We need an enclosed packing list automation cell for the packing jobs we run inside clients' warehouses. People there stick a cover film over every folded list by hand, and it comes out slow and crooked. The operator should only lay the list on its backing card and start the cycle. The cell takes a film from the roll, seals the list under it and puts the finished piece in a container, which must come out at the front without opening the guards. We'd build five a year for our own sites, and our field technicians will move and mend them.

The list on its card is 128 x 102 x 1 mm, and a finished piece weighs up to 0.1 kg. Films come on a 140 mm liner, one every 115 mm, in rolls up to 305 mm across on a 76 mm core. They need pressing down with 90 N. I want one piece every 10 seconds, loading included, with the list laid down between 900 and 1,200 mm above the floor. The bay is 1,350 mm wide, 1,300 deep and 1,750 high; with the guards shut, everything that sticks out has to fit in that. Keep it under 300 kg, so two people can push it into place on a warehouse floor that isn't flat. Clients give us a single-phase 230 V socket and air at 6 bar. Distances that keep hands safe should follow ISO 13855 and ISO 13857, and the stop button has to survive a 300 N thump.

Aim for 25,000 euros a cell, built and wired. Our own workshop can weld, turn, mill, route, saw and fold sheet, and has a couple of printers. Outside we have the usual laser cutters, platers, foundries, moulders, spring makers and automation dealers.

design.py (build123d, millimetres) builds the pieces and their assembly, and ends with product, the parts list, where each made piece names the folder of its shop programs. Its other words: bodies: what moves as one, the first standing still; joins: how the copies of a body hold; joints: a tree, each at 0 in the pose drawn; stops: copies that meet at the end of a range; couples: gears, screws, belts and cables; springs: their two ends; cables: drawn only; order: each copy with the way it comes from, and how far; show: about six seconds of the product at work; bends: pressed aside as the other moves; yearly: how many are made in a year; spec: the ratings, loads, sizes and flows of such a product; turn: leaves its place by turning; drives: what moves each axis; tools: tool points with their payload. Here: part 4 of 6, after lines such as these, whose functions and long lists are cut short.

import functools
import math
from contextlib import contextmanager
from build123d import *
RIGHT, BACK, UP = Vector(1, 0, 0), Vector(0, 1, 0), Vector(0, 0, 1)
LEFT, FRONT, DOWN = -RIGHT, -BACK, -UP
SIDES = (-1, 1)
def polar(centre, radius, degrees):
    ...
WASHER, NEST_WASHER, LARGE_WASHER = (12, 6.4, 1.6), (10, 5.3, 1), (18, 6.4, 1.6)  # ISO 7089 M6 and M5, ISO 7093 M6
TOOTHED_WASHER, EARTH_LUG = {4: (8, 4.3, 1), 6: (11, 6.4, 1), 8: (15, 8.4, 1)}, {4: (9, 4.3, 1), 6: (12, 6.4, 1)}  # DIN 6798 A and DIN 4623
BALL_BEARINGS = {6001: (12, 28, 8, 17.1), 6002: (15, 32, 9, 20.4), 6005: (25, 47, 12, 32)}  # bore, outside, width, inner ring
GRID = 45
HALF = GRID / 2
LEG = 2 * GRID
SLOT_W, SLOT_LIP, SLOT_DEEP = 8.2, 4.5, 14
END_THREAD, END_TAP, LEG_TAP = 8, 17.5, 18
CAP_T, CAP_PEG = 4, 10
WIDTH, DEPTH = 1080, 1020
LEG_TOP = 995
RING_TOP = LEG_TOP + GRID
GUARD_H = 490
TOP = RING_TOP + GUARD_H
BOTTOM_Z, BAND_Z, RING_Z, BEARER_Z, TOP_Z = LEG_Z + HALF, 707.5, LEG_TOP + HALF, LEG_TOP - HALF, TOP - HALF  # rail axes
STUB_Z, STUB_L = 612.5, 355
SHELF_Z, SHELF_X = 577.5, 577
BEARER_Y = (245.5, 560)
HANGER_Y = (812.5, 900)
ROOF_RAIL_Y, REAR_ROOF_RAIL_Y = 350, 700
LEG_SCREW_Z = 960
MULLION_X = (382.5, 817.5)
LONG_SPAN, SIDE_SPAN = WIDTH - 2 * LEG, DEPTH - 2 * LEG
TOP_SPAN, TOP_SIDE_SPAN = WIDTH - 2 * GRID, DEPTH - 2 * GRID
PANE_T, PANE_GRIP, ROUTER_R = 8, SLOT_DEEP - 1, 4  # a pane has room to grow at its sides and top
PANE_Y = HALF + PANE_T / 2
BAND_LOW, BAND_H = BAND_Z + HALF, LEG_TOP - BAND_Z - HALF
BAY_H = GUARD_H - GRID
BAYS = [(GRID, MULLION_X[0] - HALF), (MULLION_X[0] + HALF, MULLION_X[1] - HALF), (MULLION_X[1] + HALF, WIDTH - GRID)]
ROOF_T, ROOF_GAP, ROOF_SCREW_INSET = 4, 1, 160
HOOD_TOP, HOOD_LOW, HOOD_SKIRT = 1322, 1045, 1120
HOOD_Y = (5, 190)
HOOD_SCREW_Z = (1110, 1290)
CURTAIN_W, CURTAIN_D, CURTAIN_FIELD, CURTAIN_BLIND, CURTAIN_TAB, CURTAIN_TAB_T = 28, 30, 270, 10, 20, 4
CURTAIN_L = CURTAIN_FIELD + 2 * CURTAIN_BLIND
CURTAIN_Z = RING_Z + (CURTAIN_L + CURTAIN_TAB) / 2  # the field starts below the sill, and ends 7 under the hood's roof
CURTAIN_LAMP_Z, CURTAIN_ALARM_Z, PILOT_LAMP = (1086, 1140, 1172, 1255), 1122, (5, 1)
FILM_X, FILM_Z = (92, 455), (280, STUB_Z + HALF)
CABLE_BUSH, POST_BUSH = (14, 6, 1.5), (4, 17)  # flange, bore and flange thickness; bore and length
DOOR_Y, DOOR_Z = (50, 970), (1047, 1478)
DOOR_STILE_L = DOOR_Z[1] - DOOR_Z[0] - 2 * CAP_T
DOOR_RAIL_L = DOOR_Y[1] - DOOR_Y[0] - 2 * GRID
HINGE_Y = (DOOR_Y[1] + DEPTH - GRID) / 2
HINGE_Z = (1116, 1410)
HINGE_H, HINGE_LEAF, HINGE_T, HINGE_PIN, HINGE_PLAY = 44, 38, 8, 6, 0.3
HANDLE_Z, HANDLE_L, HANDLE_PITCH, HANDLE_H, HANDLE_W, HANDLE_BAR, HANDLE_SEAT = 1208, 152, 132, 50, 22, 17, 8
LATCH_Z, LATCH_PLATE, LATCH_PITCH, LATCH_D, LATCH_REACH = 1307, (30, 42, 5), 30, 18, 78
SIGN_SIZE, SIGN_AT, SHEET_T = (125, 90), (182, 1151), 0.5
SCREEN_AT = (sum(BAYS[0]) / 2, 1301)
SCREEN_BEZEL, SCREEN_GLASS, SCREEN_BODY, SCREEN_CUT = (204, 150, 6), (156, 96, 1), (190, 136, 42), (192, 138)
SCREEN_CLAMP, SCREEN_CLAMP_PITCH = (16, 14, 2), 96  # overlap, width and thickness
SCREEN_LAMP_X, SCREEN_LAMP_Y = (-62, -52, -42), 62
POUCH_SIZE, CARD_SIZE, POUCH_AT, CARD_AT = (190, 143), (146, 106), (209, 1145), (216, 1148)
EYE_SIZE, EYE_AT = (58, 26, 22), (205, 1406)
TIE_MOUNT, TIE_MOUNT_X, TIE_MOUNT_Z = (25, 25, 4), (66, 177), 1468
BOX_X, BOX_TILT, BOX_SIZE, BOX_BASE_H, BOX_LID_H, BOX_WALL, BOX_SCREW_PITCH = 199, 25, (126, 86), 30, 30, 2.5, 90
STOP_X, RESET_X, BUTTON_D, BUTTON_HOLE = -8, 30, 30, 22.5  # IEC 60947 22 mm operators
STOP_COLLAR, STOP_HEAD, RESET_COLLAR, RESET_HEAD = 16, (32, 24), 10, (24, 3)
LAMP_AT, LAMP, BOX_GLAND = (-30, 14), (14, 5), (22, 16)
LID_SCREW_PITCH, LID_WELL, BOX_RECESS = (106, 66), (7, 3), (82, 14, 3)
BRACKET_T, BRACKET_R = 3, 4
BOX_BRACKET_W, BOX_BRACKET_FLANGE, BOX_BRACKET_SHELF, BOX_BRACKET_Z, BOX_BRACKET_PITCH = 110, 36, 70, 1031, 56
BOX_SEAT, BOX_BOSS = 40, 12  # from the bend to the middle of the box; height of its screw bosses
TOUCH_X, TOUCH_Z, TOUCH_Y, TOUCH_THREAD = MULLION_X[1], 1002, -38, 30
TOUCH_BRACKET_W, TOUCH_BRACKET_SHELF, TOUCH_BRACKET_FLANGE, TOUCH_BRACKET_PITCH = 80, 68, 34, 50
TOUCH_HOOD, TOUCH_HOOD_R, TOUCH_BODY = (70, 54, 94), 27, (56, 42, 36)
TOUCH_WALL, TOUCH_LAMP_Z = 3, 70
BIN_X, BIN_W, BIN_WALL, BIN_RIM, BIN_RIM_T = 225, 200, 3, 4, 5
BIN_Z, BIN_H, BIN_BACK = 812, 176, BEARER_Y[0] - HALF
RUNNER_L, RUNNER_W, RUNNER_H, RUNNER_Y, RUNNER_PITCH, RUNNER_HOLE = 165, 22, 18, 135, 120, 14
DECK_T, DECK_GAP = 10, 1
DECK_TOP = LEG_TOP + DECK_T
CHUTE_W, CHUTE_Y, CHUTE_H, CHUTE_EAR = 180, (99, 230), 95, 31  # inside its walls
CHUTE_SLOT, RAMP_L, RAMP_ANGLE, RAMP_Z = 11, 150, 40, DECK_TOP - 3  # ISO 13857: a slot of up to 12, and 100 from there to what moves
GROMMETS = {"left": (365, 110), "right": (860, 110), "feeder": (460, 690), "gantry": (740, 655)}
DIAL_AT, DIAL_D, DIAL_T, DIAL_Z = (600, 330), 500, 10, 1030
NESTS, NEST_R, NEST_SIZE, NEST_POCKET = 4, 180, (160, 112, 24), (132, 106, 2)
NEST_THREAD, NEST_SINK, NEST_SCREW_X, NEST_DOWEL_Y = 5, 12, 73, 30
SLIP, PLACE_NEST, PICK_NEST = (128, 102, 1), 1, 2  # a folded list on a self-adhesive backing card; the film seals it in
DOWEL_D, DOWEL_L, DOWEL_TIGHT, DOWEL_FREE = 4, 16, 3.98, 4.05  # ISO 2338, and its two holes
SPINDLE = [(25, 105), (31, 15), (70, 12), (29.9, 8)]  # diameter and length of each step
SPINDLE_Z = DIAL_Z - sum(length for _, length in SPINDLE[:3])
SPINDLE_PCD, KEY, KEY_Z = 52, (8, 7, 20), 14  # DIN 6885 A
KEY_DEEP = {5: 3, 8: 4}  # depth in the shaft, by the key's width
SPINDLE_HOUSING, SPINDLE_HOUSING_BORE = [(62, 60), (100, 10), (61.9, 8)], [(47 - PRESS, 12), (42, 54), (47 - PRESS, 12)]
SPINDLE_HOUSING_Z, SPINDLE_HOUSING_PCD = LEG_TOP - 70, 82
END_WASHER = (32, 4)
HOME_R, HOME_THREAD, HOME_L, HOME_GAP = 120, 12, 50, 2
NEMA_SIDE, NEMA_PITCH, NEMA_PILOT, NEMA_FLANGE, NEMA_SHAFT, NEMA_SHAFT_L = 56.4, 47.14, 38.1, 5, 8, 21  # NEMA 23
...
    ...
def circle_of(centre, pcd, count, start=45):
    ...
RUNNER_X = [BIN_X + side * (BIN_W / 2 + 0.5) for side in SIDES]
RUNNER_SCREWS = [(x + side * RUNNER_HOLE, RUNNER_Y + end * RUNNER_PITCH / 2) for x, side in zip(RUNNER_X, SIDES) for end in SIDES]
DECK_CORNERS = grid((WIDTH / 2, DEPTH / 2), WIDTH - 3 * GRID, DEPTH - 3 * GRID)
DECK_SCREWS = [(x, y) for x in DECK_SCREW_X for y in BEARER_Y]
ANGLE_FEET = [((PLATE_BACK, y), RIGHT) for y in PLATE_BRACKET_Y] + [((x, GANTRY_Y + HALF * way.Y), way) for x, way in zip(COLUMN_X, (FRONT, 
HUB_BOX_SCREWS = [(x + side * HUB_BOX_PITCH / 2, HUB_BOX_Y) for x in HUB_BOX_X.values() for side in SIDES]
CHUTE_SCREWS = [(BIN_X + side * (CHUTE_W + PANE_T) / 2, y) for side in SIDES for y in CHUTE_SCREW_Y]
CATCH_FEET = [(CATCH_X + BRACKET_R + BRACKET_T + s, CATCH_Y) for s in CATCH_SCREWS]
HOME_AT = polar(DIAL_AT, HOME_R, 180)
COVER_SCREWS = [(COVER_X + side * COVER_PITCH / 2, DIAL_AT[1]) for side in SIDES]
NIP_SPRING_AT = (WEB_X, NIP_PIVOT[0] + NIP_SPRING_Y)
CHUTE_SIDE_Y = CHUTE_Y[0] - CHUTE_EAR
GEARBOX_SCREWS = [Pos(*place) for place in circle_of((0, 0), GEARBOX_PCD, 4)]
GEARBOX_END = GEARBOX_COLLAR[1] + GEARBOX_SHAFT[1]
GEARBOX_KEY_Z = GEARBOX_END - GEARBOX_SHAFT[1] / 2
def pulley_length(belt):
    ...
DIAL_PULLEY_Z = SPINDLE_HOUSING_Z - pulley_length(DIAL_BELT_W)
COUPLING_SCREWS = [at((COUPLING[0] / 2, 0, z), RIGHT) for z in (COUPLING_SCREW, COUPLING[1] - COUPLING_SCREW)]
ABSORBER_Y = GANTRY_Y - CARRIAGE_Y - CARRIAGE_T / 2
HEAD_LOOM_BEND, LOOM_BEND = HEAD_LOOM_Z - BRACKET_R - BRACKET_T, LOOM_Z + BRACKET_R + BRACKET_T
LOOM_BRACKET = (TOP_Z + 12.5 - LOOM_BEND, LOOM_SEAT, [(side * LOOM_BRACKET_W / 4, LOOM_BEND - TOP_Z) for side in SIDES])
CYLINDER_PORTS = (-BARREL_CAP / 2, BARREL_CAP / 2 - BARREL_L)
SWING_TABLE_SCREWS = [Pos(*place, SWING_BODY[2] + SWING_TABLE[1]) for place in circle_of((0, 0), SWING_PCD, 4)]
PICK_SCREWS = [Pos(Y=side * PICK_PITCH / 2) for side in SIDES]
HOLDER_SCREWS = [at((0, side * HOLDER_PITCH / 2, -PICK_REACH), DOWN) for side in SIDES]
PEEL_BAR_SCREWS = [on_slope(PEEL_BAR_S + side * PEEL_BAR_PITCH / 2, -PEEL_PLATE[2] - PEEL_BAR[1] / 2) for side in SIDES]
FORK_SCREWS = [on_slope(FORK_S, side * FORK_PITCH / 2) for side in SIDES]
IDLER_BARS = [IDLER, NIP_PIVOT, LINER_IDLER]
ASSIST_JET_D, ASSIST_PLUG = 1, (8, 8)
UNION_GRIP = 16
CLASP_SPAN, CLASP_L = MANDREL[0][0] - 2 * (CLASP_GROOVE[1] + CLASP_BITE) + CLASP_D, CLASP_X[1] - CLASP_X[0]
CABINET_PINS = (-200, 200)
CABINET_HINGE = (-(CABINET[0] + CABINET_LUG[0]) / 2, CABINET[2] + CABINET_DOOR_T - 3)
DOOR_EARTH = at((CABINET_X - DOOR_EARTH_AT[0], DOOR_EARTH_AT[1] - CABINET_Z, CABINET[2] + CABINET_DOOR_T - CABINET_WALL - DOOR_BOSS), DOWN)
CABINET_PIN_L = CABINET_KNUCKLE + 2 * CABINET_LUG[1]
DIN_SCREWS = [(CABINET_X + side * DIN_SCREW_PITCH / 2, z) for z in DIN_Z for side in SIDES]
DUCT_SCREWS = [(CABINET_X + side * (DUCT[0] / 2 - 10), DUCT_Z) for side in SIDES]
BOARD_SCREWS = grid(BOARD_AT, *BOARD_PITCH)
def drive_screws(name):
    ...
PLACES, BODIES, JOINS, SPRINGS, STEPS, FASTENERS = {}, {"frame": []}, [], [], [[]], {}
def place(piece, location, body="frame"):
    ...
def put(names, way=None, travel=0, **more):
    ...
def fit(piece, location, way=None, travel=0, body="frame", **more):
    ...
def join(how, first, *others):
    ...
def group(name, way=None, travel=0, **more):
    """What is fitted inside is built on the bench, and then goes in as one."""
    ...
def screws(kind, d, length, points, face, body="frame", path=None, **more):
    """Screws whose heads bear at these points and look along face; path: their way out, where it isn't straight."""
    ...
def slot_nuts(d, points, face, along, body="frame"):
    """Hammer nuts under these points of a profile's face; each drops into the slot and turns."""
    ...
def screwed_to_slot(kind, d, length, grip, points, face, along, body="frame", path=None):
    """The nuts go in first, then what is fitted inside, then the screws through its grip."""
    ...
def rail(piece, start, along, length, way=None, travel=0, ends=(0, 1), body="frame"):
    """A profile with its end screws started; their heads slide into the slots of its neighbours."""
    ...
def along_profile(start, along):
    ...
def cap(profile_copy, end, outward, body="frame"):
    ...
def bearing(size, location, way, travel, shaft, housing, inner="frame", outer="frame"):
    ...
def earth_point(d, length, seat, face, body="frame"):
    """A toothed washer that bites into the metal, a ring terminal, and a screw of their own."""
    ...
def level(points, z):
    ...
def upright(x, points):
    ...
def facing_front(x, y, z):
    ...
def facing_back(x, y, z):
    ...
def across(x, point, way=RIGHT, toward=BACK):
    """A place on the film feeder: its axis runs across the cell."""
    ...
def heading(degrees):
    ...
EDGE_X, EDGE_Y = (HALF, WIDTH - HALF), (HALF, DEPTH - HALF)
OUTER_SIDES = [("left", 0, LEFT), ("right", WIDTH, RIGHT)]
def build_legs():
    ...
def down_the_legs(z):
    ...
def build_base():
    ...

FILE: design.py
def build_drive_box():
    middle = facing_back(DRIVE_BOX_X, DRIVE_BOX_Y, DRIVE_BOX_Z)
    plate_y = DRIVE_BOX_Y + CABINET_BOSS
    face_y = plate_y + DRIVE_PLATE[2]
    ties = [Vector(LEG, LEG - HALF, DRIVE_BOX_Z + side * DRIVE_BOX_TIE / 2) for side in SIDES]
    with screwed_to_slot("Socket", 6, 20, PANE_T + CABINET_WALL, [(DRIVE_BOX_X + side * DRIVE_BOX_HANG / 2, GRID, STUB_Z) for side in SIDES], BACK, RIGHT):
        fit("Lower panel", facing_front(FILM_X[0], DRIVE_BOX_Y, FILM_Z[0]), BACK, 20)
        slot_nuts(6, ties, RIGHT, UP)
        fit("Drive box", middle, BACK, 20)
    screws("Socket", 6, 12, [tie + CABINET_WALL * RIGHT for tie in ties], RIGHT)
    with group("drive plate", BACK, DRIVE_BOX[2]):
        fit("Drive plate", facing_back(DRIVE_BOX_X, plate_y, DRIVE_BOX_Z))
        for name, (x, *_) in DRIVE_UNITS.items():
            fit(name, facing_back(x, face_y, DRIVE_BOX_Z), BACK, 10)
            screws("Button", 4, 6, [(x, face_y + 2, z) for x, z in drive_screws(name)], BACK)
        earth_point(4, 6, (DRIVE_EARTH_AT[0], face_y, DRIVE_EARTH_AT[1]), BACK)
    screws("Socket", 6, 12, [(x, face_y, z) for x, z in grid((DRIVE_BOX_X, DRIVE_BOX_Z), *DRIVE_PITCH)], BACK)
    put([place("Cable gland", Pos(x, DRIVE_GLAND_Y, DRIVE_BOX_TOP)) for x in DRIVE_GLAND_X.values()], UP, 10)
    lid_y = DRIVE_BOX_Y + DRIVE_BOX[2]
    fit("Drive box lid", facing_back(DRIVE_BOX_X, lid_y, DRIVE_BOX_Z), BACK, 10)
    screws("Button", 4, 10, [(x, lid_y + CABINET_WALL, z) for x, z in grid((DRIVE_BOX_X, DRIVE_BOX_Z), *LID_PITCH)], BACK)


def build_mounting_plate():
    fit("Mounting plate", facing_back(CABINET_X, CABINET_Y + CABINET_BOSS, CABINET_Z))
    rails = [fit("DIN rail", facing_back(CABINET_X, PLATE_FACE, z), BACK, 10) for z in DIN_Z]
    screws("Button", 4, 6, [(x, PLATE_FACE + DIN_T, z) for x, z in DIN_SCREWS], BACK)
    fit("Wire duct", facing_back(CABINET_X, PLATE_FACE, DUCT_Z), BACK, 10)
    screws("Button", 4, 6, [(x, PLATE_FACE + DUCT_WALL, z) for x, z in DUCT_SCREWS], BACK)
    for name, (row, x, *_) in DIN_UNITS.items():
        join("snap", fit(name, facing_back(x, PLATE_FACE, DIN_Z[row]), BACK, 15), rails[row])
    put([place("Board standoff", facing_back(x, PLATE_FACE, z)) for x, z in BOARD_SCREWS], BACK, 10)
    fit("Fuse board", facing_back(BOARD_AT[0], PLATE_FACE + BOARD_SPACER, BOARD_AT[1]), BACK, 10)
    screws("Socket", 3, 6, [(x, PLATE_FACE + BOARD_SPACER + BOARD[2], z) for x, z in BOARD_SCREWS], BACK)
    earth_point(4, 6, (EARTH_AT[0], PLATE_FACE, EARTH_AT[1]), BACK)


FRAME_EARTH = (GLAND_X["earth"], HANGER_Y[0], BAND_Z + HALF)


def build_cabinet():
    middle = facing_back(CABINET_X, CABINET_Y, CABINET_Z)
    with group("control cabinet", *down_the_legs(CABINET_TOP - CABINET[1])):
        rail("Band side rail", (HALF, LEG, BAND_Z), BACK, SIDE_SPAN)
        for y in HANGER_Y:
            rail("Cross rail", (GRID, y, BAND_Z), RIGHT, TOP_SPAN, BACK, DEPTH - y)
        rail("Band side rail", (WIDTH - HALF, LEG, BAND_Z), BACK, SIDE_SPAN, FRONT, 4 * GRID)
        with screwed_to_slot("Socket", 6, 12, CABINET_WALL, [(CABINET_X + side * CABINET_HANG / 2, y, CABINET_TOP) for side in SIDES for y in HANGER_Y], DOWN, RIGHT, path=[2 * CABINET_RIM * DOWN, CABINET[2] * BACK]):
            fit("Control cabinet", middle, DOWN, 20)
        with group("mounting plate", BACK, CABINET[2]):
            build_mounting_plate()
        screws("Socket", 6, 12, [(x, PLATE_FACE, z) for x, z in grid((CABINET_X, CABINET_Z), *MOUNTING_PITCH)], BACK)
        put([place("Cable gland", Pos(x, GLAND_Y, CABINET_TOP)) for x in GLAND_X.values()], UP, 10)
        for name, z in (("Mains inlet", INLET_Z), ("Isolator", ISOLATOR_Z)):
            fit(name, at((CABINET_SIDE, WALL_UNIT_Y, z), RIGHT, UP), RIGHT, 35)
            screws("Button", 4, 10, [(CABINET_SIDE + 4, WALL_UNIT_Y, z + side * WALL_UNIT_PITCH / 2) for side in SIDES], RIGHT)
        slot_nuts(6, [FRAME_EARTH], UP, RIGHT)
        earth_point(6, 12, FRAME_EARTH, UP)
        with group("cabinet door", BACK, 40):
            door = fit("Cabinet door", middle, body="cabinet door")
            join("glue", fit("Door gasket", middle, FRONT, CABINET_DOOR_T, "cabinet door"), door)
            earth_point(4, 6, (middle * DOOR_EARTH).position, FRONT, "cabinet door")
        for y in CABINET_PINS:
            pin = fit("Cabinet hinge pin", middle * at((CABINET_HINGE[0], y - CABINET_PIN_L / 2, CABINET_HINGE[1]), BACK), UP, CABINET_PIN_L + 2)
            join("rests", pin, "Control cabinet-1")


def build_band():
    sills = [rail("Long rail", (LEG, y, BAND_Z), RIGHT, LONG_SPAN, *down_the_legs(BAND_Z)) for y in EDGE_Y]
    for x in TRAY_X:
        holes = [x + side * TRAY_PITCH / 2 for side in SIDES]
        with screwed_to_slot("Button", 6, 12, COVER_T, [(hole, GRID, BAND_Z) for hole in holes], BACK, RIGHT, path=[HALF * BACK, 35 * DOWN, 2 * LEG * FRONT]):
            with screwed_to_slot("Button", 6, 12, COVER_T, [(hole, HANGER_Y[0], TRAY_Z) for hole in holes], UP, RIGHT):
                fit("Cable tray", Pos(x, TRAY_Y, TRAY_Z), UP, GRID)
    for name, y, sill in zip(("Front panel", "Rear panel"), EDGE_Y, sills):
        join("rests", fit(name, facing_front(LEG, y + PANE_T / 2, BAND_LOW), *down_the_legs(BAND_LOW)), sill)
    for name, x, sill in zip(("Left panel", "Right panel"), EDGE_X, ("Band side rail-1", "Band side rail-2")):
        join("rests", fit(name, across(x - PANE_T / 2, (LEG, BAND_LOW)), *down_the_legs(BAND_LOW)), sill)
    for x, z in (BOX_CABLE_HOLE, TOUCH_CABLE_HOLE):
        join("press", fit("Cable bush", facing_back(x, PANE_Y, z), BACK, PANE_T + 2), "Front panel-1")
    join("press", fit("Cable bush", across(WIDTH - HALF + PANE_T / 2, DUMP_HOLE), RIGHT, GRID), "Right panel-1")
    heads = [(x, 0, LEG_SCREW_Z) for x in EDGE_X]
    with screwed_to_slot("Button", 6, 12, WASHER[2], heads, FRONT, UP):
        put([place("Washer", facing_front(*head)) for head in heads], FRONT, 10)
    with group("bearers", *down_the_legs(BEARER_Z)):
        rail("Side bearer", (LEG - HALF, LEG, BEARER_Z), BACK, SIDE_SPAN)
        for y in BEARER_Y[::-1]:
            rail("Long rail", (LEG, y, BEARER_Z), RIGHT, LONG_SPAN, FRONT, y)
        rail("Side bearer", (WIDTH - LEG + HALF, LEG, BEARER_Z), BACK, SIDE_SPAN, BACK, BEARER_Y[1])


# ---------------------------------------------------------------- dial
def motor(name, flange, body, face, plug):
    """A stepper screwed to its plate; face is the way that its shaft points."""
    location = at(flange, face, face.cross(plug))
    put([place(name, location), place(f"{name} shaft", at(flange, face), body)], -face, NEMA_SHAFT_L + 2)
    screws("Socket", 5, 12, [(location * Pos(x, y, -NEMA_FLANGE)).position for x, y in grid((0, 0), NEMA_PITCH, NEMA_PITCH)], -face)
    return location


def pulley_screw(pulley, shaft_d, length, body):
    """A set screw in the pulley's hub, on the shaft's flat."""
    head = pulley * Pos(shaft_d / 2 - FLAT + length, 0, PULLEY_HUB / 2)
    screws("Set", 4, length, [head.position], head.x_axis.direction, body)


def build_dial_drive():
    axis = Pos(*DIAL_AT)
    fit("Spindle housing", axis * Pos(Z=SPINDLE_HOUSING_Z), DOWN, 20)
    screws("Socket", 6, 20, level(circle_of(DIAL_AT, SPINDLE_HOUSING_PCD, 4), LEG_TOP - SPINDLE_HOUSING[1][1]), DOWN)
    bearing(6005, axis * Pos(Z=SPINDLE_Z + SPINDLE[0][1] - BALL_BEARINGS[6005][2]), UP, 20, "Spindle-1", "Spindle housing-1", inner="dial")
    fit("Spindle", axis * Pos(Z=SPINDLE_Z), UP, SPINDLE[0][1] + 10, "dial")
    fit("Spacer sleeve", axis * Pos(Z=SPINDLE_HOUSING_Z + BALL_BEARINGS[6005][2]), DOWN, SPINDLE[0][1], "dial")
    bearing(6005, axis * Pos(Z=SPINDLE_HOUSING_Z), DOWN, 30, "Spindle-1", "Spindle housing-1", inner="dial")
    fit("Key", at((DIAL_AT[0] + SPINDLE[0][0] / 2 - KEY_DEEP[KEY[0]], DIAL_AT[1], SPINDLE_Z + KEY_Z), RIGHT, UP), RIGHT, 10, "dial")
    fit("Dial pulley", at((*DIAL_AT, SPINDLE_HOUSING_Z), DOWN), DOWN, 30, "dial")
    fit("End washer", at((*DIAL_AT, DIAL_PULLEY_Z), DOWN), DOWN, 5, "dial")
    fit("Toothed washer M8", at((*DIAL_AT, DIAL_PULLEY_Z - END_WASHER[1]), DOWN), DOWN, 5, "dial")
    screws("Socket", 8, 20, [(*DIAL_AT, DIAL_PULLEY_Z - END_WASHER[1] - TOOTHED_WASHER[8][2])], DOWN, "dial")
    corners, flange = grid(DIAL_MOTOR_AT, *STANDOFF_PITCH), Pos(*DIAL_MOTOR_AT, DIAL_MOTOR_Z)
    put([place("Long standoff", at(corner, DOWN)) for corner in level(corners, LEG_TOP)], DOWN, 10)
    with group("dial motor", DOWN, 40):
        fit("Gearbox plate", flange)
        put([place("Dial motor", flange), place("Dial motor shaft", flange, "dial motor")], DOWN, GEARBOX_END + 2)
        screws("Sunk", 5, 16, level(circle_of(DIAL_MOTOR_AT, GEARBOX_PCD, 4), DIAL_MOTOR_Z + GEARBOX_PLATE[2]), UP)
        fit("Gearbox key", flange * at((GEARBOX_SHAFT[0] / 2 - KEY_DEEP[GEARBOX_KEY[0]], 0, GEARBOX_KEY_Z), RIGHT, UP), RIGHT, 6, "dial motor")
        fit("Motor pulley", flange * Pos(Z=GEARBOX_COLLAR[1]), UP, GEARBOX_END, "dial motor")
        top = DIAL_MOTOR_Z + GEARBOX_COLLAR[1] + pulley_length(DIAL_BELT_W)
        fit("Gearbox washer", Pos(*DIAL_MOTOR_AT, top), UP, 5, "dial motor")
        screws("Socket", 5, 12, [(*DIAL_MOTOR_AT, top + GEARBOX_WASHER[2])], UP, "dial motor")
    screws("Socket", 6, 16, level(corners, DIAL_MOTOR_Z), DOWN)
    fit("Dial belt", axis * Pos(Z=DIAL_PULLEY_Z + (pulley_length(DIAL_BELT_W) - PULLEY_HUB) / 2), in_place="wound")
    fit("Home switch", Pos(*HOME_AT, DIAL_Z - 6 - HOME_GAP), DOWN, 30)


def build_dial():
    top = DIAL_Z + DIAL_T
    dowel = fit("Dowel pin", Pos(DIAL_AT[0] + SPINDLE_PCD / 2, DIAL_AT[1], DIAL_Z - DOWEL_L / 2), UP, 10, "dial")
    join("press", dowel, "Spindle-1")
    with group("dial plate", UP, 20):
        fit("Dial", Pos(*DIAL_AT, DIAL_Z), body="dial")
        screws("Socket", 6, 10, [(*HOME_AT, DIAL_Z)], DOWN, "dial")
        for k in range(NESTS):
            nest = Location((*polar(DIAL_AT, NEST_R, k * 360 / NESTS), top), k * 360 / NESTS - 90)
            dowels = [place("Dowel pin", nest * Pos(side * NEST_SCREW_X, NEST_DOWEL_Y, -DOWEL_L / 2), "dial") for side in SIDES]
            put(dowels, UP, 10)
            join("press", "Dial-1", *dowels)
            name = fit("Nest", nest, UP, 10, "dial")
            seats = [nest * Pos(side * NEST_SCREW_X, 0, NEST_SIZE[2] - NEST_SINK) for side in SIDES]
            put([place("Nest washer", seat, "dial") for seat in seats], UP, 15)
            screws("Socket", NEST_THREAD, 20, [seat.position + NEST_WASHER[2] * UP for seat in seats], UP, "dial")
            floor = nest * Pos(Z=NEST_SIZE[2] - NEST_POCKET[2])
            if k == PLACE_NEST:
                join("rests", fit("Packing slip", floor, UP, 10, "dial"), name)
            if k == PICK_NEST:
                fit("Packing slip", floor, UP, 10, "slip")
    screws("Socket", 6, 20, level(circle_of(DIAL_AT, SPINDLE_PCD, 4), top), UP, "dial")


# ---------------------------------------------------------------- film feeder
def drag_clutch(centre, piece, spring, reel_body, shaft_body):
    """A felt washer under a keyed disc, a spring and a knurled nut."""
    fit("Felt washer", across(FELT_X - FELT[2], centre), LEFT, 45, reel_body)
    fit("Pressure disc", across(PRESSURE_X, centre), LEFT, 40, shaft_body)
    name, nut_x = fit(piece, across(PRESSURE_X, centre, LEFT), LEFT, 40, shaft_body), PRESSURE_X - spring["fitted_length"]
    SPRINGS.append({"copy": name, "from": [shaft_body, [PRESSURE_X, *centre]], "to": [shaft_body, [nut_x, *centre]]})
    fit("Knurled nut", across(nut_x, centre, LEFT), LEFT, 20, shaft_body)


def guide_collars(centre, gap):
    for side in SIDES:
        x = WEB_X + side * (gap + COLLAR[1]) / 2
        yield x, across(x - COLLAR[1] / 2, centre, toward=UP)


def collar_on(location, way, travel):
    fit("Guide collar", location, way, travel)
    screws("Set", 4, 6, [(location * Pos(COLLAR[0] / 2, 0, COLLAR[1] / 2)).position], UP)


DANCER_END = ["Dancer roller-1", "Dancer axle-1"]  # what the web is drawn round as the dancer swings


def build_unwind():
    arm = across(DANCER_X, UNWIND, toward=heading(DANCER_ANGLE))
    hub_end = HUB_X + length_of(HUB)
    with group("unwind axle", LEFT, 30):
        axle = fit("Unwind axle", across(STEM_X, UNWIND))
        with group("dancer", RIGHT, 30):
            fit("Dancer arm", arm, body="dancer")
            join("press", fit("Dancer bush", arm, RIGHT, 15, "dancer"), "Dancer arm-1")
            fit("Dancer axle", across(DANCER_X - DANCER_AXLE[1], DANCER_AT), LEFT, 10, "dancer")
            DANCER_END.extend(screws("Sunk", 6, 20, [(DANCER_X + DANCER_T, *DANCER_AT)], RIGHT, "dancer"))
            fit("Dancer roller", across(DANCER_X - (DANCER_AXLE[1] + DANCER_ROLLER[1]) / 2, DANCER_AT), LEFT, DANCER_AXLE[1], "dancer roller")
            fit("Washer", across(DANCER_X - DANCER_AXLE[1], DANCER_AT, LEFT), LEFT, 5, "dancer")
            DANCER_END.extend(screws("Socket", 6, 12, [(DANCER_X - DANCER_AXLE[1] - WASHER[2], *DANCER_AT)], LEFT, "dancer"))
            pin = fit("Tail pin", across(DANCER_X + DANCER_T, TAIL_AT, toward=heading(ANCHOR_ANGLE)), RIGHT, 12, "dancer")
            screws("Button", PIN_THREAD[0], 20, [(DANCER_X, *TAIL_AT)], LEFT, "dancer")
            join("press", fit("Dowel pin", across(BAND_X - BAND_D, BAND_PIN_AT), LEFT, DANCER_T, "dancer"), "Dancer arm-1")
            join("press", fit("Stop sleeve", across(PLATE_X + 1, TAIL_AT), RIGHT, 30, "dancer"), pin)
    fit("End washer", across(PLATE_BACK, UNWIND), RIGHT, 5)
    screws("Socket", 8, 20, [(PLATE_BACK + END_WASHER[1], *UNWIND)], RIGHT)
    fit("Anchor pin", across(PLATE_BACK - PIN_THREAD[1], ANCHOR_AT, toward=heading(ANCHOR_ANGLE)), RIGHT, 12)
    join("press", fit("Band pin", across(BAND_X - BAND_D, BAND_ANCHOR_AT), LEFT, PLATE_T + 2), "Web plate-1")
    fit("Dancer spring", at(SPRING_ENDS[0], heading(ANCHOR_ANGLE)), RIGHT, 20)
    with group("unwind hub", LEFT, hub_end - STEM_X + 5):
        hub = fit("Unwind hub", across(HUB_X, UNWIND), body="unwind")
        bearing(6002, across(HUB_X + length_of(HUB_BORE[:2]), UNWIND, LEFT), LEFT, 45, axle, hub, outer="unwind")
        bearing(6002, across(HUB_X + length_of(HUB_BORE[:3]), UNWIND), RIGHT, 20, axle, hub, outer="unwind")
        fit("Roll disc", across(WEB_EDGES[1] + DISC_T, UNWIND, LEFT), LEFT, HUB[0][1] + 5, "unwind")
        screws("Sunk", 4, 10, upright(WEB_EDGES[1], circle_of(UNWIND, DISC_PCD, 3, 60)), LEFT, "unwind")
        for way in (BACK, FRONT):
            heel = Vector(BLADE_X, *UNWIND) + BLADE_FLOOR * way
            fit("Core blade", at(heel, way, RIGHT.cross(way)), way, 10, "unwind")
            screws("Button", 4, 6, [heel + BLADE_FOOT / 2 * RIGHT + BLADE_T * way], way, "unwind")
    drag_clutch(UNWIND, "Brake spring", BRAKE_SPRING, "unwind", "frame")
    fit("Film roll", across(WEB_EDGES[0], UNWIND), LEFT, HUB[0][1] + 15, "unwind")
    with group("outer disc", LEFT, 40):
        fit("Disc collar", across(HUB_X, UNWIND), body="unwind")
        fit("Roll disc", across(WEB_EDGES[0] - DISC_T, UNWIND), RIGHT, 5, "unwind")
        screws("Sunk", 4, 10, upright(WEB_EDGES[0], circle_of(UNWIND, DISC_PCD, 3, 60)), RIGHT, "unwind")
    fit("Thumb screw", at((HUB_X + DISC_COLLAR[1] / 2, UNWIND[0] + HUB[0][0] / 2, UNWIND[1]), BACK), BACK, 16, "unwind")

def driven_shaft(name, x, centre, body):
    """A shaft in its flanged housing, closed up by its pulley."""
    housing = fit("Bearing housing", across(HOUSING_X, centre), RIGHT, HOUSING[0][1] + 5)
    screws("Socket", 4, 16, upright(PULLEY_X, circle_of(centre, HOUSING_PCD, 4, 0)), RIGHT)
    bearing(6001, across(HOUSING_X, centre), LEFT, 10, f"{name}-1", housing, inner=body)
    fit(name, across(x, centre), LEFT, 80, body)
    bearing(6001, across(PULLEY_X, centre, LEFT), RIGHT, 50, f"{name}-1", housing, inner=body)
    fit("Web pulley", across(PULLEY_X, centre), RIGHT, 40, body)
    pulley_screw(across(PULLEY_X, centre), FEED_ROLLER[2][0], 4, body)


def build_feed():
    driven_shaft("Feed roller", FEED_X, FEED, "feed")
    driven_shaft("Rewind shaft", STEM_X, REWIND, "rewind")
    belt_x = PULLEY_X + (PULLEY_HUB + pulley_length(WEB_BELT_W)) / 2
    # The idler is slid back for the belt to pass the flanges, and out again to tension it
    put([place("Tensioner stud", across(PLATE_BACK, TENSIONER)), place("Tensioner pulley", across(PULLEY_X, TENSIONER), "tensioner")], RIGHT, 10)
    fit("Washer", across(PLATE_X, TENSIONER, LEFT), LEFT, 5)
    screws("Socket", 6, 25, [(PLATE_X - WASHER[2], *TENSIONER)], LEFT)
    fit("Web belt", across(belt_x, FEED), in_place="wound")
    coupling = across(FEED_MOTOR_X - MOTOR_PLATE[2] - COUPLING[1] - 1, FEED)
    fit("Coupling", coupling, RIGHT, 15, "feed")
    corners = grid(FEED, *STANDOFF_PITCH)
    put([place("Short standoff", at(corner, RIGHT)) for corner in upright(PLATE_BACK, corners)], RIGHT, 10)
    fit("Motor plate", across(FEED_MOTOR_X - MOTOR_PLATE[2], FEED), RIGHT, 10)
    screws("Socket", 6, 16, upright(FEED_MOTOR_X, corners), RIGHT)
    motor("Feed motor", (FEED_MOTOR_X, *FEED), "feed", LEFT, BACK)
    for hole, shaft, length in zip(COUPLING_SCREWS, (FEED_ROLLER[2][0], NEMA_SHAFT), (6, 8)):
        screws("Set", 4, length, [(coupling * hole * Pos(Z=(shaft - COUPLING[0]) / 2 - FLAT + length)).position], BACK, "feed")
    with group("mandrel", LEFT, WEB_EDGES[1] + DISC_T - STEM_X + 5):
        mandrel = fit("Mandrel", across(MANDREL_X, REWIND), body="rewind")
        fit("Rewind disc", across(WEB_EDGES[1], REWIND), RIGHT, 5, "rewind")
        screws("Sunk", 4, 12, upright(WEB_EDGES[1] + DISC_T, circle_of(REWIND, REWIND_PCD, 3, 60)), RIGHT, "rewind")
    drag_clutch(REWIND, "Drag spring", DRAG_SPRING, "rewind", "rewind")
    join("clamp", fit("Clasp", across(CLASP_X[0], REWIND), LEFT, CLASP_L, "rewind"), mandrel)
    join("rests", fit("Liner roll", across(WEB_EDGES[0], REWIND), LEFT, CLASP_L + 10, "rewind"), mandrel)  # it is wound on in place


def build_web_path():
    slope, square = heading(PEEL_SLOPE), heading(PEEL_SLOPE + 90)
    for centre in IDLER_BARS:
        gap = NIP_YOKE_W + 0.4 if centre == NIP_PIVOT else WEB_W + 1
        (_, outer), (_, inner) = guide_collars(centre, gap)
        fit("Idler bar", across(PLATE_X - BAR[1], centre), LEFT, 10)
        screws("Socket", 8, 25, [(PLATE_BACK, *centre)], RIGHT)
        collar_on(inner, LEFT, BAR[1])
        if centre == NIP_PIVOT:
            with group("nip", LEFT, BAR[1]):
                fit("Nip yoke", across(WEB_X, NIP_PIVOT), body="nip")
                with group("nip roller", FRONT, 40):
                    fit("Nip axle", across(WEB_X, NIP_AT), body="nip")
                    fit("Nip roller", across(WEB_X, NIP_AT), LEFT, NIP_YOKE_W, "nip roller")
                for way in (LEFT, RIGHT):
                    screws("Button", 5, 10, [Vector(WEB_X, *NIP_AT) + NIP_YOKE_W / 2 * way], way, "nip")
                knob = Vector(WEB_X - NIP_YOKE_W / 2, *NIP_PIVOT) + Vector(0, *NIP_KNOB_AT)
                put([place("Nip plunger", at(knob, LEFT), "nip"), place("Nip knob", at(knob, LEFT), "nip latch")], LEFT, PLUNGER_STUD + 2)
                fit("Plunger nut", at(knob + BRACKET_T * RIGHT, RIGHT), RIGHT, PLUNGER_STUD, "nip")
        collar_on(outer, LEFT, 15)
    fit("Peel bar", at((PLATE_X, *on_slope(PEEL_BAR_S, -PEEL_PLATE[2] - PEEL_BAR[1] / 2)), LEFT, -slope), LEFT, 10)
    screws("Socket", 5, 20, upright(PLATE_BACK, PEEL_BAR_SCREWS), RIGHT)
    fit("Peel plate", at((WEB_X, *on_slope(0, -PEEL_PLATE[2])), square, slope), square, 10)
    screws("Button", 4, 10, [(WEB_X + side * PEEL_SCREW_PITCH / 2, *on_slope(PEEL_BAR_S)) for side in SIDES], square)
    fit("Fork sensor", at((PLATE_X, *on_slope(FORK_S)), LEFT, -slope), square, 40)
    screws("Socket", 4, 20, upright(PLATE_BACK, FORK_SCREWS), RIGHT)
    tube = fit("Assist tube", across(ASSIST_X[0], ASSIST_AT, toward=heading(90 + ASSIST_AIM)), LEFT, 35)
    join("glue", tube, "Web plate-1")
    screws("Set", *ASSIST_PLUG, [(ASSIST_X[0], *ASSIST_AT)], LEFT)  # a plug, put in with thread sealant
    join("press", tube, fit("Tube union", across(ASSIST_X[1] - UNION_GRIP, ASSIST_AT), RIGHT, 20))  # its collet and O-ring grip the tube


def angle_bracket(foot, way):
    fit("Angle bracket", at((*foot, DECK_TOP), way.cross(UP), way), way + UP, 10)
    screws("Socket", 6, 16, [Vector(*foot, DECK_TOP + ANGLE_T) + s * way for s in ANGLE_HOLES], UP)
    screws("Socket", 6, 16, [Vector(*foot, DECK_TOP + s) + ANGLE_T * way for s in ANGLE_HOLES], way)


def build_feeder():
    with group("film feeder", LEFT, 260):
        fit("Web plate", across(PLATE_X, PLATE_OUTLINE[0]))
        build_feed()
        build_web_path()
        build_unwind()
        fit("Web", across(WEB_X, UNWIND), in_place="threaded")
    for foot, way in ANGLE_FEET[:2]:
        angle_bracket(foot, way)
    fit("Nip spring", Pos(*NIP_SPRING_AT, DECK_TOP), BACK, 40)
    screws("Hexagon", *NIP_GUIDE, [(*NIP_SPRING_AT, LEG_TOP)], DOWN)  # guides the spring
    fit("Nip catch", at((CATCH_X + BRACKET_R + BRACKET_T, CATCH_Y, DECK_TOP), UP, BACK), BACK, 100)
    screws("Socket", 4, 16, level(CATCH_FEET, LEG_TOP), DOWN)


# ---------------------------------------------------------------- unloader
def build_unloader():
    base, hanging, holder = Pos(*SWING_AT, TOWER_TOP), Pos(*PICK_AT, ARM_Z), Pos(*PICK_AT, HOLDER_Z)
    put([place("Swing unit", base), place("Swing table", base, "arm")], UP, 10)
    screws("Socket", 5, 40, [(SWING_AT[0], SWING_AT[1] + side * SWING_PITCH / 2, TOWER_TOP + SWING_SEAT) for side in SIDES], UP)
    with group("unloader arm", UP, 10):
        arm = fit("Swing arm", Pos(*SWING_AT, ARM_Z), body="arm")
        join("press", arm, fit("Grommet", Pos(SWING_AT[0] + ARM_GROMMET_R, SWING_AT[1], ARM_Z + ARM_T), UP, ARM_T + 2, "arm"))
        put([place("Pick cylinder", hanging, "arm"), place("Pick rods", hanging, "cup")], DOWN, 10)
        screws("Socket", 4, 16, [(hanging * hole).position + ARM_T * UP for hole in PICK_SCREWS], UP, "arm")
        fit("Cup holder", holder, DOWN, 10, "cup")
        screws("Socket", 4, 35, [(hanging * hole).position + HOLDER[2] * DOWN for hole in HOLDER_SCREWS], DOWN, "cup")
        fit("Push-in fitting", holder * at((-HOLDER[0] / 2, 0, HOLDER_PORT_Z), LEFT), LEFT, 10, "cup")
        put([place("Cup fitting", holder, "cup"), place("Suction cup", holder, "cup")], DOWN, 10)
    screws("Socket", 5, 16, level(circle_of(SWING_AT, SWING_PCD, 4), ARM_Z + ARM_T), UP, "arm")


def build_chute():
    with group("chute", UP, 15):
        ramp = fit("Chute ramp", at((BIN_X, CHUTE_Y[0] + CHUTE_SLOT, RAMP_Z), heading(90 + RAMP_ANGLE), RIGHT))
        sides = [fit("Chute side", across(BIN_X - PANE_T / 2 + way.X * (CHUTE_W + PANE_T) / 2, (CHUTE_SIDE_Y, DECK_TOP)), way, 10) for way in (LEFT, RIGHT)]
        walls = [fit("Chute wall", facing_front(BIN_X, y, DECK_TOP), way, 10) for y, way in ((CHUTE_Y[0] - PANE_T, FRONT), (CHUTE_Y[1], BACK))]
        for side in sides:
            join("glue", side, ramp, *walls)
    screws("Button", 4, 20, level(CHUTE_SCREWS, LEG_TOP), DOWN)


# ---------------------------------------------------------------- gantry
def build_head():
    centre = (WEB_X, PAD_Y)
    guides = [(WEB_X + side * GUIDE_PITCH / 2, PAD_Y) for side in SIDES]
    block = fit("Head block", Pos(*centre, HEAD_TOP - HEAD_T), body="carriage")
    bushes = [place("Ball bush", Pos(*guide, HEAD_TOP - HEAD_T), "carriage") for guide in guides]
    put(bushes, UP, 30)
    join("glue", block, *bushes)
    shoulder = at((*centre, HEAD_TOP), DOWN, RIGHT)
    reeds = [place("Place reed switch", at((WEB_X, PAD_Y - BARREL_D / 2, z), FRONT, UP), "carriage") for z in PLACE_REED_Z]
    put([place("Place cylinder", shoulder, "carriage"), place("Piston rod", shoulder, "pad"), *reeds], UP, ROD_OUT + 5)
    put([place("Push-in fitting", at((WEB_X, PAD_Y - BARREL_CAP_D / 2, HEAD_TOP - z), FRONT, UP), "carriage") for z in CYLINDER_PORTS], FRONT, 10)
    fit("Rod nut", Pos(*centre, MANIFOLD_TOP), DOWN, 15, "pad")
    fit("Manifold", Pos(*centre, PAD_Z + PAD_SIZE[2]), DOWN, 15, "pad")
    put([place("Guide rod", Pos(*guide, MANIFOLD_TOP - GUIDE_STUD_L), "pad") for guide in guides], UP, 50)
    fit("Push-in fitting", Pos(*VACUUM_AT, MANIFOLD_TOP), UP, 10, "pad")
    fit("Vacuum pad", Pos(*centre, PAD_Z), DOWN, 10, "pad")
    screws("Sunk", 4, 20, level(grid(centre, *PAD_SCREWS), PAD_Z), DOWN, "pad")


# The undersides of the two shelves on which the head's loom is clamped
HEAD_LOOM_AT = Vector(HEAD_LOOM_X, CARRIAGE_Y - BRACKET_R - BRACKET_T - HEAD_LOOM_SEAT, HEAD_LOOM_Z - BRACKET_T)
LOOM_AT = Vector(LOOM_X, ROOF_RAIL_Y - HALF + BRACKET_R + LOOM_SEAT, LOOM_Z)


def loom_gland(seat, body="frame"):
    fit("Loom gland", at(seat, DOWN), DOWN, LOOM_STUD + 2, body)
    fit("Loom nut", at(seat + BRACKET_T * UP), UP, LOOM_STUD, body)


def build_transfer():
    holes = [Vector(MID_X + (k - (RAIL_HOLES - 1) / 2) * RAIL_PITCH, BEAM_FACE, BEAM_Z) for k in range(RAIL_HOLES)]
    slot_nuts(4, holes, FRONT, RIGHT)
    put([place("Ball rail", facing_front(MID_X, BEAM_FACE, BEAM_Z)), place("Rail block", facing_front(WEB_X, BEAM_FACE, BEAM_Z), "carriage")], FRONT, 10)
    heads = [hole + (RAIL_H - RAIL_SINK) * FRONT for hole in holes]
    screws("Socket", 4, 20, heads[1:], FRONT)
    screws("Socket", 4, 20, heads[:1], FRONT, aside={"Rail block-1": [RAIL_PITCH, 0, 0]})
    top = BEAM_Z + HALF
    with screwed_to_slot("Socket", 5, 16, RODLESS_SEAT, [(MID_X + side * RODLESS_SCREW_X, GANTRY_Y, top) for side in SIDES], UP, RIGHT):
        reeds = [place("Transfer reed switch", facing_back(x, GANTRY_Y + RODLESS_SIDE / 2, RODLESS_Z)) for x in STATION_X]
        put([place("Transfer cylinder", Pos(MID_X, GANTRY_Y, top)), place("Transfer yoke", Pos(WEB_X, GANTRY_Y, top), "carriage"), *reeds], UP, 10)
    for x, way in zip(STATION_X, (LEFT, RIGHT)):
        tip = Vector(x, GANTRY_Y - ABSORBER_Y, BEAM_Z - HALF - ABSORBER_BLOCK[2] / 2) + CARRIAGE_W / 2 * way
        block = Vector(tip.X, GANTRY_Y, BEAM_Z - HALF) + (ABSORBER_REACH + ABSORBER_BLOCK[0] / 2) * way
        with screwed_to_slot("Socket", 5, 25, ABSORBER_BLOCK[2] - 6, [block + side * ABSORBER_PITCH / 2 * RIGHT for side in SIDES], DOWN, RIGHT):
            fit("Absorber block", at(block, DOWN, RIGHT), DOWN, 10)
        fit("Shock absorber", at(tip, way), way, 50)
    with group("carriage", FRONT, 20):
        fit("Carriage plate", facing_front(WEB_X, CARRIAGE_Y + CARRIAGE_T, BEAM_Z), body="carriage")
        with group("head", FRONT, 10):
            build_head()
        screws("Socket", 5, 25, [(WEB_X + x, CARRIAGE_Y + CARRIAGE_T, HEAD_TOP - HEAD_T / 2) for x in HEAD_SCREW_X], BACK, "carriage")
    screws("Socket", 4, 20, [(x, CARRIAGE_Y, z) for x, z in grid((WEB_X, BEAM_Z), BLOCK_PITCH, BLOCK_PITCH)], FRONT, "carriage")
    fit("Drive block", Pos(WEB_X, GANTRY_Y, YOKE_TOP), UP, 10, "carriage")
    screws("Button", 4, 16, [(WEB_X + side * YOKE_PITCH / 2, GANTRY_Y, YOKE_TOP + DRIVE_BLOCK[2]) for side in SIDES], UP, "carriage")
    fit("Drive link", Pos(WEB_X, GANTRY_Y - ABSORBER_Y, CARRIAGE_Z[1]), UP, 15, "carriage")
    screws("Socket", 5, 16, [(WEB_X + side * LINK_PITCH / 2, GANTRY_Y - ABSORBER_Y, CARRIAGE_Z[1] + LINK_T) for side in SIDES], UP, "carriage")
    fit("Head loom bracket", facing_front(HEAD_LOOM_X, CARRIAGE_Y, HEAD_LOOM_BEND), RIGHT, LOOM_BRACKET_W, "carriage")
    screws("Socket", 5, 16, [(HEAD_LOOM_X, CARRIAGE_Y - BRACKET_T, HEAD_LOOM_BEND - s) for s in HEAD_LOOM_SCREWS], FRONT, "carriage")
    loom_gland(HEAD_LOOM_AT, "carriage")


def build_gantry():
    with group("gantry", UP, 20):
        beam = fit("Beam", along_profile((BEAM_X[0], GANTRY_Y, BEAM_Z), RIGHT))
        for x, end, way in zip(COLUMN_X, BEAM_X, (LEFT, RIGHT)):
            rail("Column", (x, GANTRY_Y, DECK_TOP), UP, COLUMN_L, way, abs(end - x) + GRID, ends=[1])
            cap(beam, (end, GANTRY_Y, BEAM_Z), way)
        for foot, way in ANGLE_FEET[2:]:
            slot_nuts(6, [(*foot, DECK_TOP + s) for s in ANGLE_HOLES], way, UP)
        build_transfer()
    screws("Socket", END_THREAD, 25, [(x, GANTRY_Y, LEG_TOP) for x in COLUMN_X], DOWN)
    for foot, way in ANGLE_FEET[2:]:
        angle_bracket(foot, way)


def build_deck():
    with screwed_to_slot("Socket", 6, 20, DECK_T, level(DECK_SCREWS, LEG_TOP), UP, RIGHT), group("deck", UP, 260):
        deck = fit("Deck", Pos(Z=LEG_TOP))
        join("press", deck, *[fit("Grommet", Pos(*hole, DECK_TOP), UP, DECK_T + 2) for hole in GROMMETS.values()])
        for x, toward in zip(RUNNER_X, (BACK, FRONT)):
            fit("Bin runner", at((x, RUNNER_Y, LEG_TOP - RUNNER_H), UP, toward), DOWN, 10)
        screws("Socket", 5, 25, level(RUNNER_SCREWS, LEG_TOP - RUNNER_H), DOWN)
        for name, x in HUB_BOX_X.items():
            fit(name, at((x, HUB_BOX_Y, LEG_TOP), DOWN, RIGHT), DOWN, 10)
        screws("Socket", 4, 25, level(HUB_BOX_SCREWS, LEG_TOP - HUB_BOX[2]), DOWN)
        build_dial_drive()
        build_dial()
        build_gantry()
        build_feeder()
        build_unloader()
        build_chute()
    screws("Socket", END_THREAD, 25, level(DECK_CORNERS, DECK_TOP), UP)
    put([place("Cover standoff", at(hole, DOWN)) for hole in level(COVER_SCREWS, LEG_TOP)], DOWN, 10)
    fit("Belt cover", Pos(COVER_X, DIAL_AT[1], COVER_Z), path=[list(move) for move in ((COVER_Z - SHELF_Z - HALF - 5) * DOWN, COVER[0] * LEFT, COVER_SPACER * DOWN, SHELF_X * LEFT)])
    screws("Socket", 6, 12, level(COVER_SCREWS, COVER_Z), DOWN)


# ---------------------------------------------------------------- guard
def build_screen_pane():
    outside, inside = PANE_Y - PANE_T, PANE_Y
    pane = fit("Screen pane", facing_front(BAYS[0][0], inside, RING_TOP))
    screen = facing_front(SCREEN_AT[0], outside, SCREEN_AT[1])
    lamps = [place("Screen lamp", screen * Pos(x, SCREEN_LAMP_Y, SCREEN_BEZEL[2])) for x in SCREEN_LAMP_X]
    put([place("Touch screen", screen), place("Screen glass", screen * Pos(Z=SCREEN_BEZEL[2] - 2 * SCREEN_GLASS[2])), *lamps], FRONT, SCREEN_BODY[2] + 5)
    for hole in SCREEN_SCREWS:
        seat, outward = (screen * hole).position, math.copysign(1, hole.position.X) * RIGHT
        fit("Screen clamp", at(seat + SCREEN_CLAMP[0] / 2 * outward, BACK, outward), BACK, 40)
        screws("Button", 4, 8, [seat + SCREEN_CLAMP[2] * BACK], BACK)
    pouch = fit("Sample pouch", facing_front(POUCH_AT[0], outside, POUCH_AT[1]), FRONT, 30)
    join("glue", pouch, pane, fit("Sample card", facing_front(CARD_AT[0], outside - SHEET_T, CARD_AT[1]), FRONT, 30))
    eye = at((EYE_AT[0], inside, EYE_AT[1]), BACK, RIGHT)
    put([place("Photo eye", eye), place("Photo eye lamp", eye * Pos(X=-EYE_SIZE[0] / 4))], BACK, 50)
    join("glue", pane, "Photo eye-1", *[fit("Tie mount", facing_back(x, inside, TIE_MOUNT_Z), BACK, 50) for x in TIE_MOUNT_X])


def posts_and_ring(y):
    """Two posts slide up onto the top rail's screws; the ring rail then slides along under all the uprights."""
    for x in EDGE_X:
        rail("Guard post", (x, y, RING_TOP), UP, GUARD_H, DOWN, GUARD_H + GRID, ends=[0])
    fit("Ring rail", along_profile((CAP_T, y, RING_Z), RIGHT), RIGHT, WIDTH)


def build_guard():
    with group("guard", UP, GUARD_H + 2 * GRID):
        rail("Ring side rail", (HALF, GRID, RING_Z), BACK, TOP_SIDE_SPAN)
        with group("front frame", RIGHT, 2 * GRID):
            rail("Top front rail", (GRID, HALF, TOP_Z), RIGHT, TOP_SPAN)
            fit("Window pane", facing_front(BAYS[1][0], PANE_Y, HOOD_TOP + SLOT_DEEP), DOWN, 20)
            for x, way in zip(MULLION_X, (LEFT, RIGHT)):
                rail("Mullion", (x, HALF, RING_TOP), UP, BAY_H, way, MULLION_X[0])
            with group("screen pane", DOWN, 20 + BAY_H):
                build_screen_pane()
            fit("Right pane", facing_front(BAYS[2][0], PANE_Y, RING_TOP), DOWN, 20 + BAY_H)
            posts_and_ring(HALF)
        with group("rear frame", RIGHT, 2 * GRID):
            rail("Cross rail", (GRID, DEPTH - HALF, TOP_Z), RIGHT, TOP_SPAN)
            fit("Rear pane", facing_front(GRID, DEPTH - HALF + PANE_T / 2, RING_TOP), DOWN, 20)
            posts_and_ring(DEPTH - HALF)
        rail("Ring side rail", (WIDTH - HALF, GRID, RING_Z), BACK, TOP_SIDE_SPAN, RIGHT, GRID + 10)
        with group("top frame", UP, GRID + 10):
            rail("Top side rail", (HALF, GRID, TOP_Z), BACK, TOP_SIDE_SPAN)
            rail("Cross rail", (GRID, ROOF_RAIL_Y, TOP_Z), RIGHT, TOP_SPAN, FRONT, ROOF_RAIL_Y)
            rail("Cross rail", (GRID, REAR_ROOF_RAIL_Y, TOP_Z), RIGHT, TOP_SPAN, BACK, DEPTH - REAR_ROOF_RAIL_Y)
            rail("Top side rail", (WIDTH - HALF, GRID, TOP_Z), BACK, TOP_SIDE_SPAN, BACK, REAR_ROOF_RAIL_Y)
    for pane, sill in (("Screen pane-1", "Ring rail-1"), ("Right pane-1", "Ring rail-1"), ("Rear pane-1", "Ring rail-2"), ("Window pane-1", "Hood roof-1")):
        join("rests", pane, sill)
    for x, outward in zip(EDGE_X, (LEFT, RIGHT)):
        screws("Socket", END_THREAD, 45, [(x, y, RING_TOP - SLOT_DEEP) for y in (LEG - HALF, DEPTH - LEG + HALF)], UP, path=[LEG * UP, GRID * outward])
    for k, y in enumerate(EDGE_Y):
        for j, (_, x, outward) in enumerate(OUTER_SIDES):
            cap(f"Ring rail-{k + 1}", Vector(x, y, RING_Z) - CAP_T * outward, outward)
            cap(f"Guard post-{2 * k + j + 1}", (EDGE_X[j], y, TOP), UP)


def build_window():
    left, right = BAYS[1]
    seats = [([(x, HALF, z) for z in HOOD_SCREW_Z], inward) for x, inward in zip(BAYS[1], (RIGHT, LEFT))]
    with screwed_to_slot("Button", 5, 20, PANE_T, *seats[0], UP), screwed_to_slot("Button", 5, 20, PANE_T, *seats[1], UP), group("hood", FRONT, HOOD_Y[1] + 10):
        roof = fit("Hood roof", Pos(left + PANE_T, HOOD_Y[0], HOOD_TOP - PANE_T))
        back = fit("Hood back", facing_front(left + PANE_T, HOOD_Y[1], HOOD_SKIRT), DOWN, 10)
        sides = [fit("Hood side", across(x, (HOOD_Y[0], HOOD_TOP)), way, 10) for x, way in ((left, LEFT), (right - PANE_T, RIGHT))]
        join("glue", roof, back, *sides)
        join("glue", back, *sides)
    window = Vector(MULLION_X[1] - CURTAIN_W / 2 + PILOT_LAMP[1], GRID + CURTAIN_D / 2)
    lamps = [place("Curtain lamp", at(window + z * UP, LEFT)) for z in CURTAIN_LAMP_Z] + [place("Curtain alarm lamp", at(window + CURTAIN_ALARM_Z * UP, LEFT))]
    for x, toward, piece, shown in zip(MULLION_X, (RIGHT, LEFT), ("Curtain emitter", "Light curtain"), ([], lamps)):
        tabs = [Vector(x, GRID, CURTAIN_Z + side * (CURTAIN_L + CURTAIN_TAB) / 2) for side in SIDES]
        for tab, slot in zip(tabs, (RIGHT, UP)):  # the lower one lies on the sill, the upper one on the mullion
            slot_nuts(5, [tab], BACK, slot)
        put([place(piece, at((x, GRID, CURTAIN_Z), BACK, toward)), *shown], BACK, 10)
        screws("Socket", 5, 16, [tab + CURTAIN_TAB_T * BACK for tab in tabs], BACK, path=[GRID * BACK, (GUARD_H + GRID) * UP])

def build_air():
    rear = ROOF_RAIL_Y + HALF
    with screwed_to_slot("Socket", 5, 16, 6, [(VALVE_X + side * VALVE_PITCH / 2, rear, TOP_Z) for side in SIDES], BACK, RIGHT):
        fit("Valve terminal", facing_back(VALVE_X, rear, VALVE_Z), BACK, 20)
    with screwed_to_slot("Socket", 5, 12, BRACKET_T, [(LOOM_X + x, ROOF_RAIL_Y - HALF, TOP_Z) for x, _ in LOOM_BRACKET[2]], FRONT, RIGHT):
        fit("Loom bracket", at((LOOM_X, ROOF_RAIL_Y - HALF - BRACKET_T, LOOM_BEND), BACK, RIGHT), path=[list(100 * FRONT), list(150 * UP)])
    loom_gland(LOOM_AT)
    with screwed_to_slot("Button", 6, 16, ROOF_T + LARGE_WASHER[2], level(ROOF_SCREWS, TOP), UP, RIGHT), group("roof", UP, 30):
        fit("Roof", Pos(Z=TOP))
        put([place("Large washer", Pos(*hole, TOP + ROOF_T)) for hole in ROOF_SCREWS], UP, 10)
        fit("Bulkhead elbow", Pos(*BULKHEAD_AT, TOP + ROOF_T), UP, 20)
        fit("Bulkhead nut", at((*BULKHEAD_AT, TOP), DOWN), DOWN, 15)
    with screwed_to_slot("Socket", 5, 16, 4, [(WIDTH, SERVICE_Y + side * SERVICE_PITCH / 2, BAND_Z) for side in SIDES], RIGHT, BACK):
        fit("Service unit", across(WIDTH, (SERVICE_Y, BAND_Z)), RIGHT, 20)


def build_door(side, face_x, outward):
    body, x = f"{side} door", face_x - HALF * outward.X
    low, high = DOOR_Z[0] + CAP_T, DOOR_Z[1] - CAP_T
    front, rear = DOOR_Y[0] + HALF, DOOR_Y[1] - HALF
    with group(body, outward, 2 * GRID):
        stiles = [fit("Door stile", along_profile((x, rear, low), UP), body=body)]
        sill = rail("Door rail", (x, front + HALF, low + HALF), BACK, DOOR_RAIL_L, DOWN, GRID + 10, body=body)
        pane = fit("Door pane", across(x - PANE_T / 2, (front + HALF, low + GRID)), UP, DOOR_STILE_L, body)
        join("rests", pane, sill)
        rail("Door rail", (x, front + HALF, high - HALF), BACK, DOOR_RAIL_L, UP, GRID + 10, body=body)
        stiles.append(fit("Door stile", along_profile((x, front, low), UP), UP, DOOR_STILE_L + 10, body))
        for stile, y in zip(stiles, (rear, front)):
            cap(stile, (x, y, low), DOWN, body)
            cap(stile, (x, y, high), UP, body)
        join("glue", fit("Warning sign", at((x + PANE_T / 2 * outward.X, *SIGN_AT), outward, BACK), outward, 30, body), pane)
    for z in HINGE_Z:
        with screwed_to_slot("Sunk", 6, 20, HINGE_T, [(face_x, DEPTH - HALF, z)], outward, UP), screwed_to_slot("Sunk", 6, 20, HINGE_T, [(face_x, rear, z)], outward, UP, body):
            pin = at((face_x, HINGE_Y, z), outward, BACK)
            put([place("Hinge post leaf", pin), place("Hinge door leaf", pin, body)], outward, 10)
    post = f"Guard post-{1 + (side == 'right')}"
    join("press", fit("Post bush", at((x - POST_BUSH[1] / 2 * outward.X, HALF, LATCH_Z), outward), outward, GRID), post)
    for piece, y, on in (("Door switch", HALF, "frame"), ("Door catch", front, body)):
        with screwed_to_slot("Socket", 5, 16, LATCH_PLATE[2], [(face_x, y, LATCH_Z + end * LATCH_PITCH / 2) for end in SIDES], outward, UP, on):
            fit(piece, at((face_x, HALF, LATCH_Z), outward, BACK), outward, 30, on)
    with screwed_to_slot("Socket", 6, 20, HANDLE_SEAT, [(face_x, front, HANDLE_Z + end * HANDLE_PITCH / 2) for end in SIDES], outward, UP, body):
        fit("Handle", at((face_x, front, HANDLE_Z), outward, BACK), outward, 10, body)


# ---------------------------------------------------------------- operator's side
BOX_BASE = facing_front(BOX_X, 0, BOX_BRACKET_Z) * shelf_face(BOX_BEND, BOX_SEAT)


def build_controls():
    with screwed_to_slot("Socket", 6, 12, BRACKET_T, [(BOX_X + side * BOX_BRACKET_PITCH / 2, 0, RING_Z) for side in SIDES], FRONT, RIGHT):
        fit("Box bracket", facing_front(BOX_X, 0, BOX_BRACKET_Z), FRONT, 10)
    lid, normal = BOX_BASE * Pos(Z=BOX_BASE_H), BOX_BASE.z_axis.direction
    stop, reset = lid * Pos(STOP_X, 0, BOX_LID_H), lid * Pos(RESET_X, 0, BOX_LID_H)
    heads = [place("Lid screw", lid * Pos(x, y, BOX_LID_H - LID_WELL[1])) for x, y in grid((0, 0), *LID_SCREW_PITCH)]
    put([*heads, place("Button box", BOX_BASE), place("Button box lid", lid), place("Stop collar", stop), place("Stop button", stop * Pos(Z=STOP_COLLAR)),
         place("Reset collar", reset), place("Reset button", reset * Pos(Z=RESET_COLLAR)), place("Fault lamp", lid * Pos(*LAMP_AT, BOX_LID_H))], normal, 10)
    screws("Button", 4, 12, [(BOX_BASE * Pos(side * BOX_SCREW_PITCH / 2, 0, -BRACKET_T)).position for side in SIDES], -normal)
    with screwed_to_slot("Socket", 6, 12, BRACKET_T, [(TOUCH_X + side * TOUCH_BRACKET_PITCH / 2, 0, RING_Z) for side in SIDES], FRONT, RIGHT):
        fit("Touch bracket", at((TOUCH_X, 0, TOUCH_BEND_Z), FRONT, LEFT), FRONT, 10)
    put([place("Touch hood", Pos(TOUCH_X, TOUCH_Y, TOUCH_Z)), place("Touch button", Pos(TOUCH_X, TOUCH_Y, TOUCH_Z + TOUCH_WALL)),
         place("Touch lamp", facing_front(TOUCH_X, TOUCH_Y + TOUCH_HOOD[1] / 2 - TOUCH_WALL, TOUCH_Z + TOUCH_LAMP_Z))], UP, 25)
    fit("Touch button nut", at((TOUCH_X, TOUCH_Y, TOUCH_Z - BRACKET_T), DOWN), DOWN, 20)
    fit("Bin", Pos(BIN_X, 0, BIN_Z), FRONT, BIN_BACK + 10, "bin")


build_legs()
build_base()
build_drive_box()
build_cabinet()
build_band()
build_deck()
build_guard()
build_window()
build_air()
for outer_side in OUTER_SIDES:
    build_door(*outer_side)
build_controls()


def copies(piece, part):
    return [location * part for location in PLACES[piece]]


if __name__ == "__main__":
    assembly = Compound(children=[
        *copies("Leg", make_leg()),  # Leg
        *copies("Long rail", make_long_rail()),  # Long rail
        *copies("Side rail", make_side_rail()),  # Side rail
        *copies("Band side rail", make_band_side_rail()),  # Band side rail
        *copies("Side bearer", make_side_bearer()),  # Side bearer
        *copies("Cross rail", make_cross_rail()),  # Cross rail
        *copies("Stub rail", make_stub_rail()),  # Stub rail
        *copies("Shelf front", make_shelf_front()),  # Shelf front
        *copies("Shelf arm", make_shelf_arm()),  # Shelf arm
        *copies("Shelf back", make_shelf_back()),  # Shelf back
        *copies("Shelf side", make_shelf_side()),  # Shelf side
        *copies("Ring rail", make_ring_rail()),  # Ring rail
        *copies("Ring side rail", make_ring_side_rail()),  # Ring side rail
        *copies("Guard post", make_guard_post()),  # Guard post
        *copies("Mullion", make_mullion()),  # Mullion
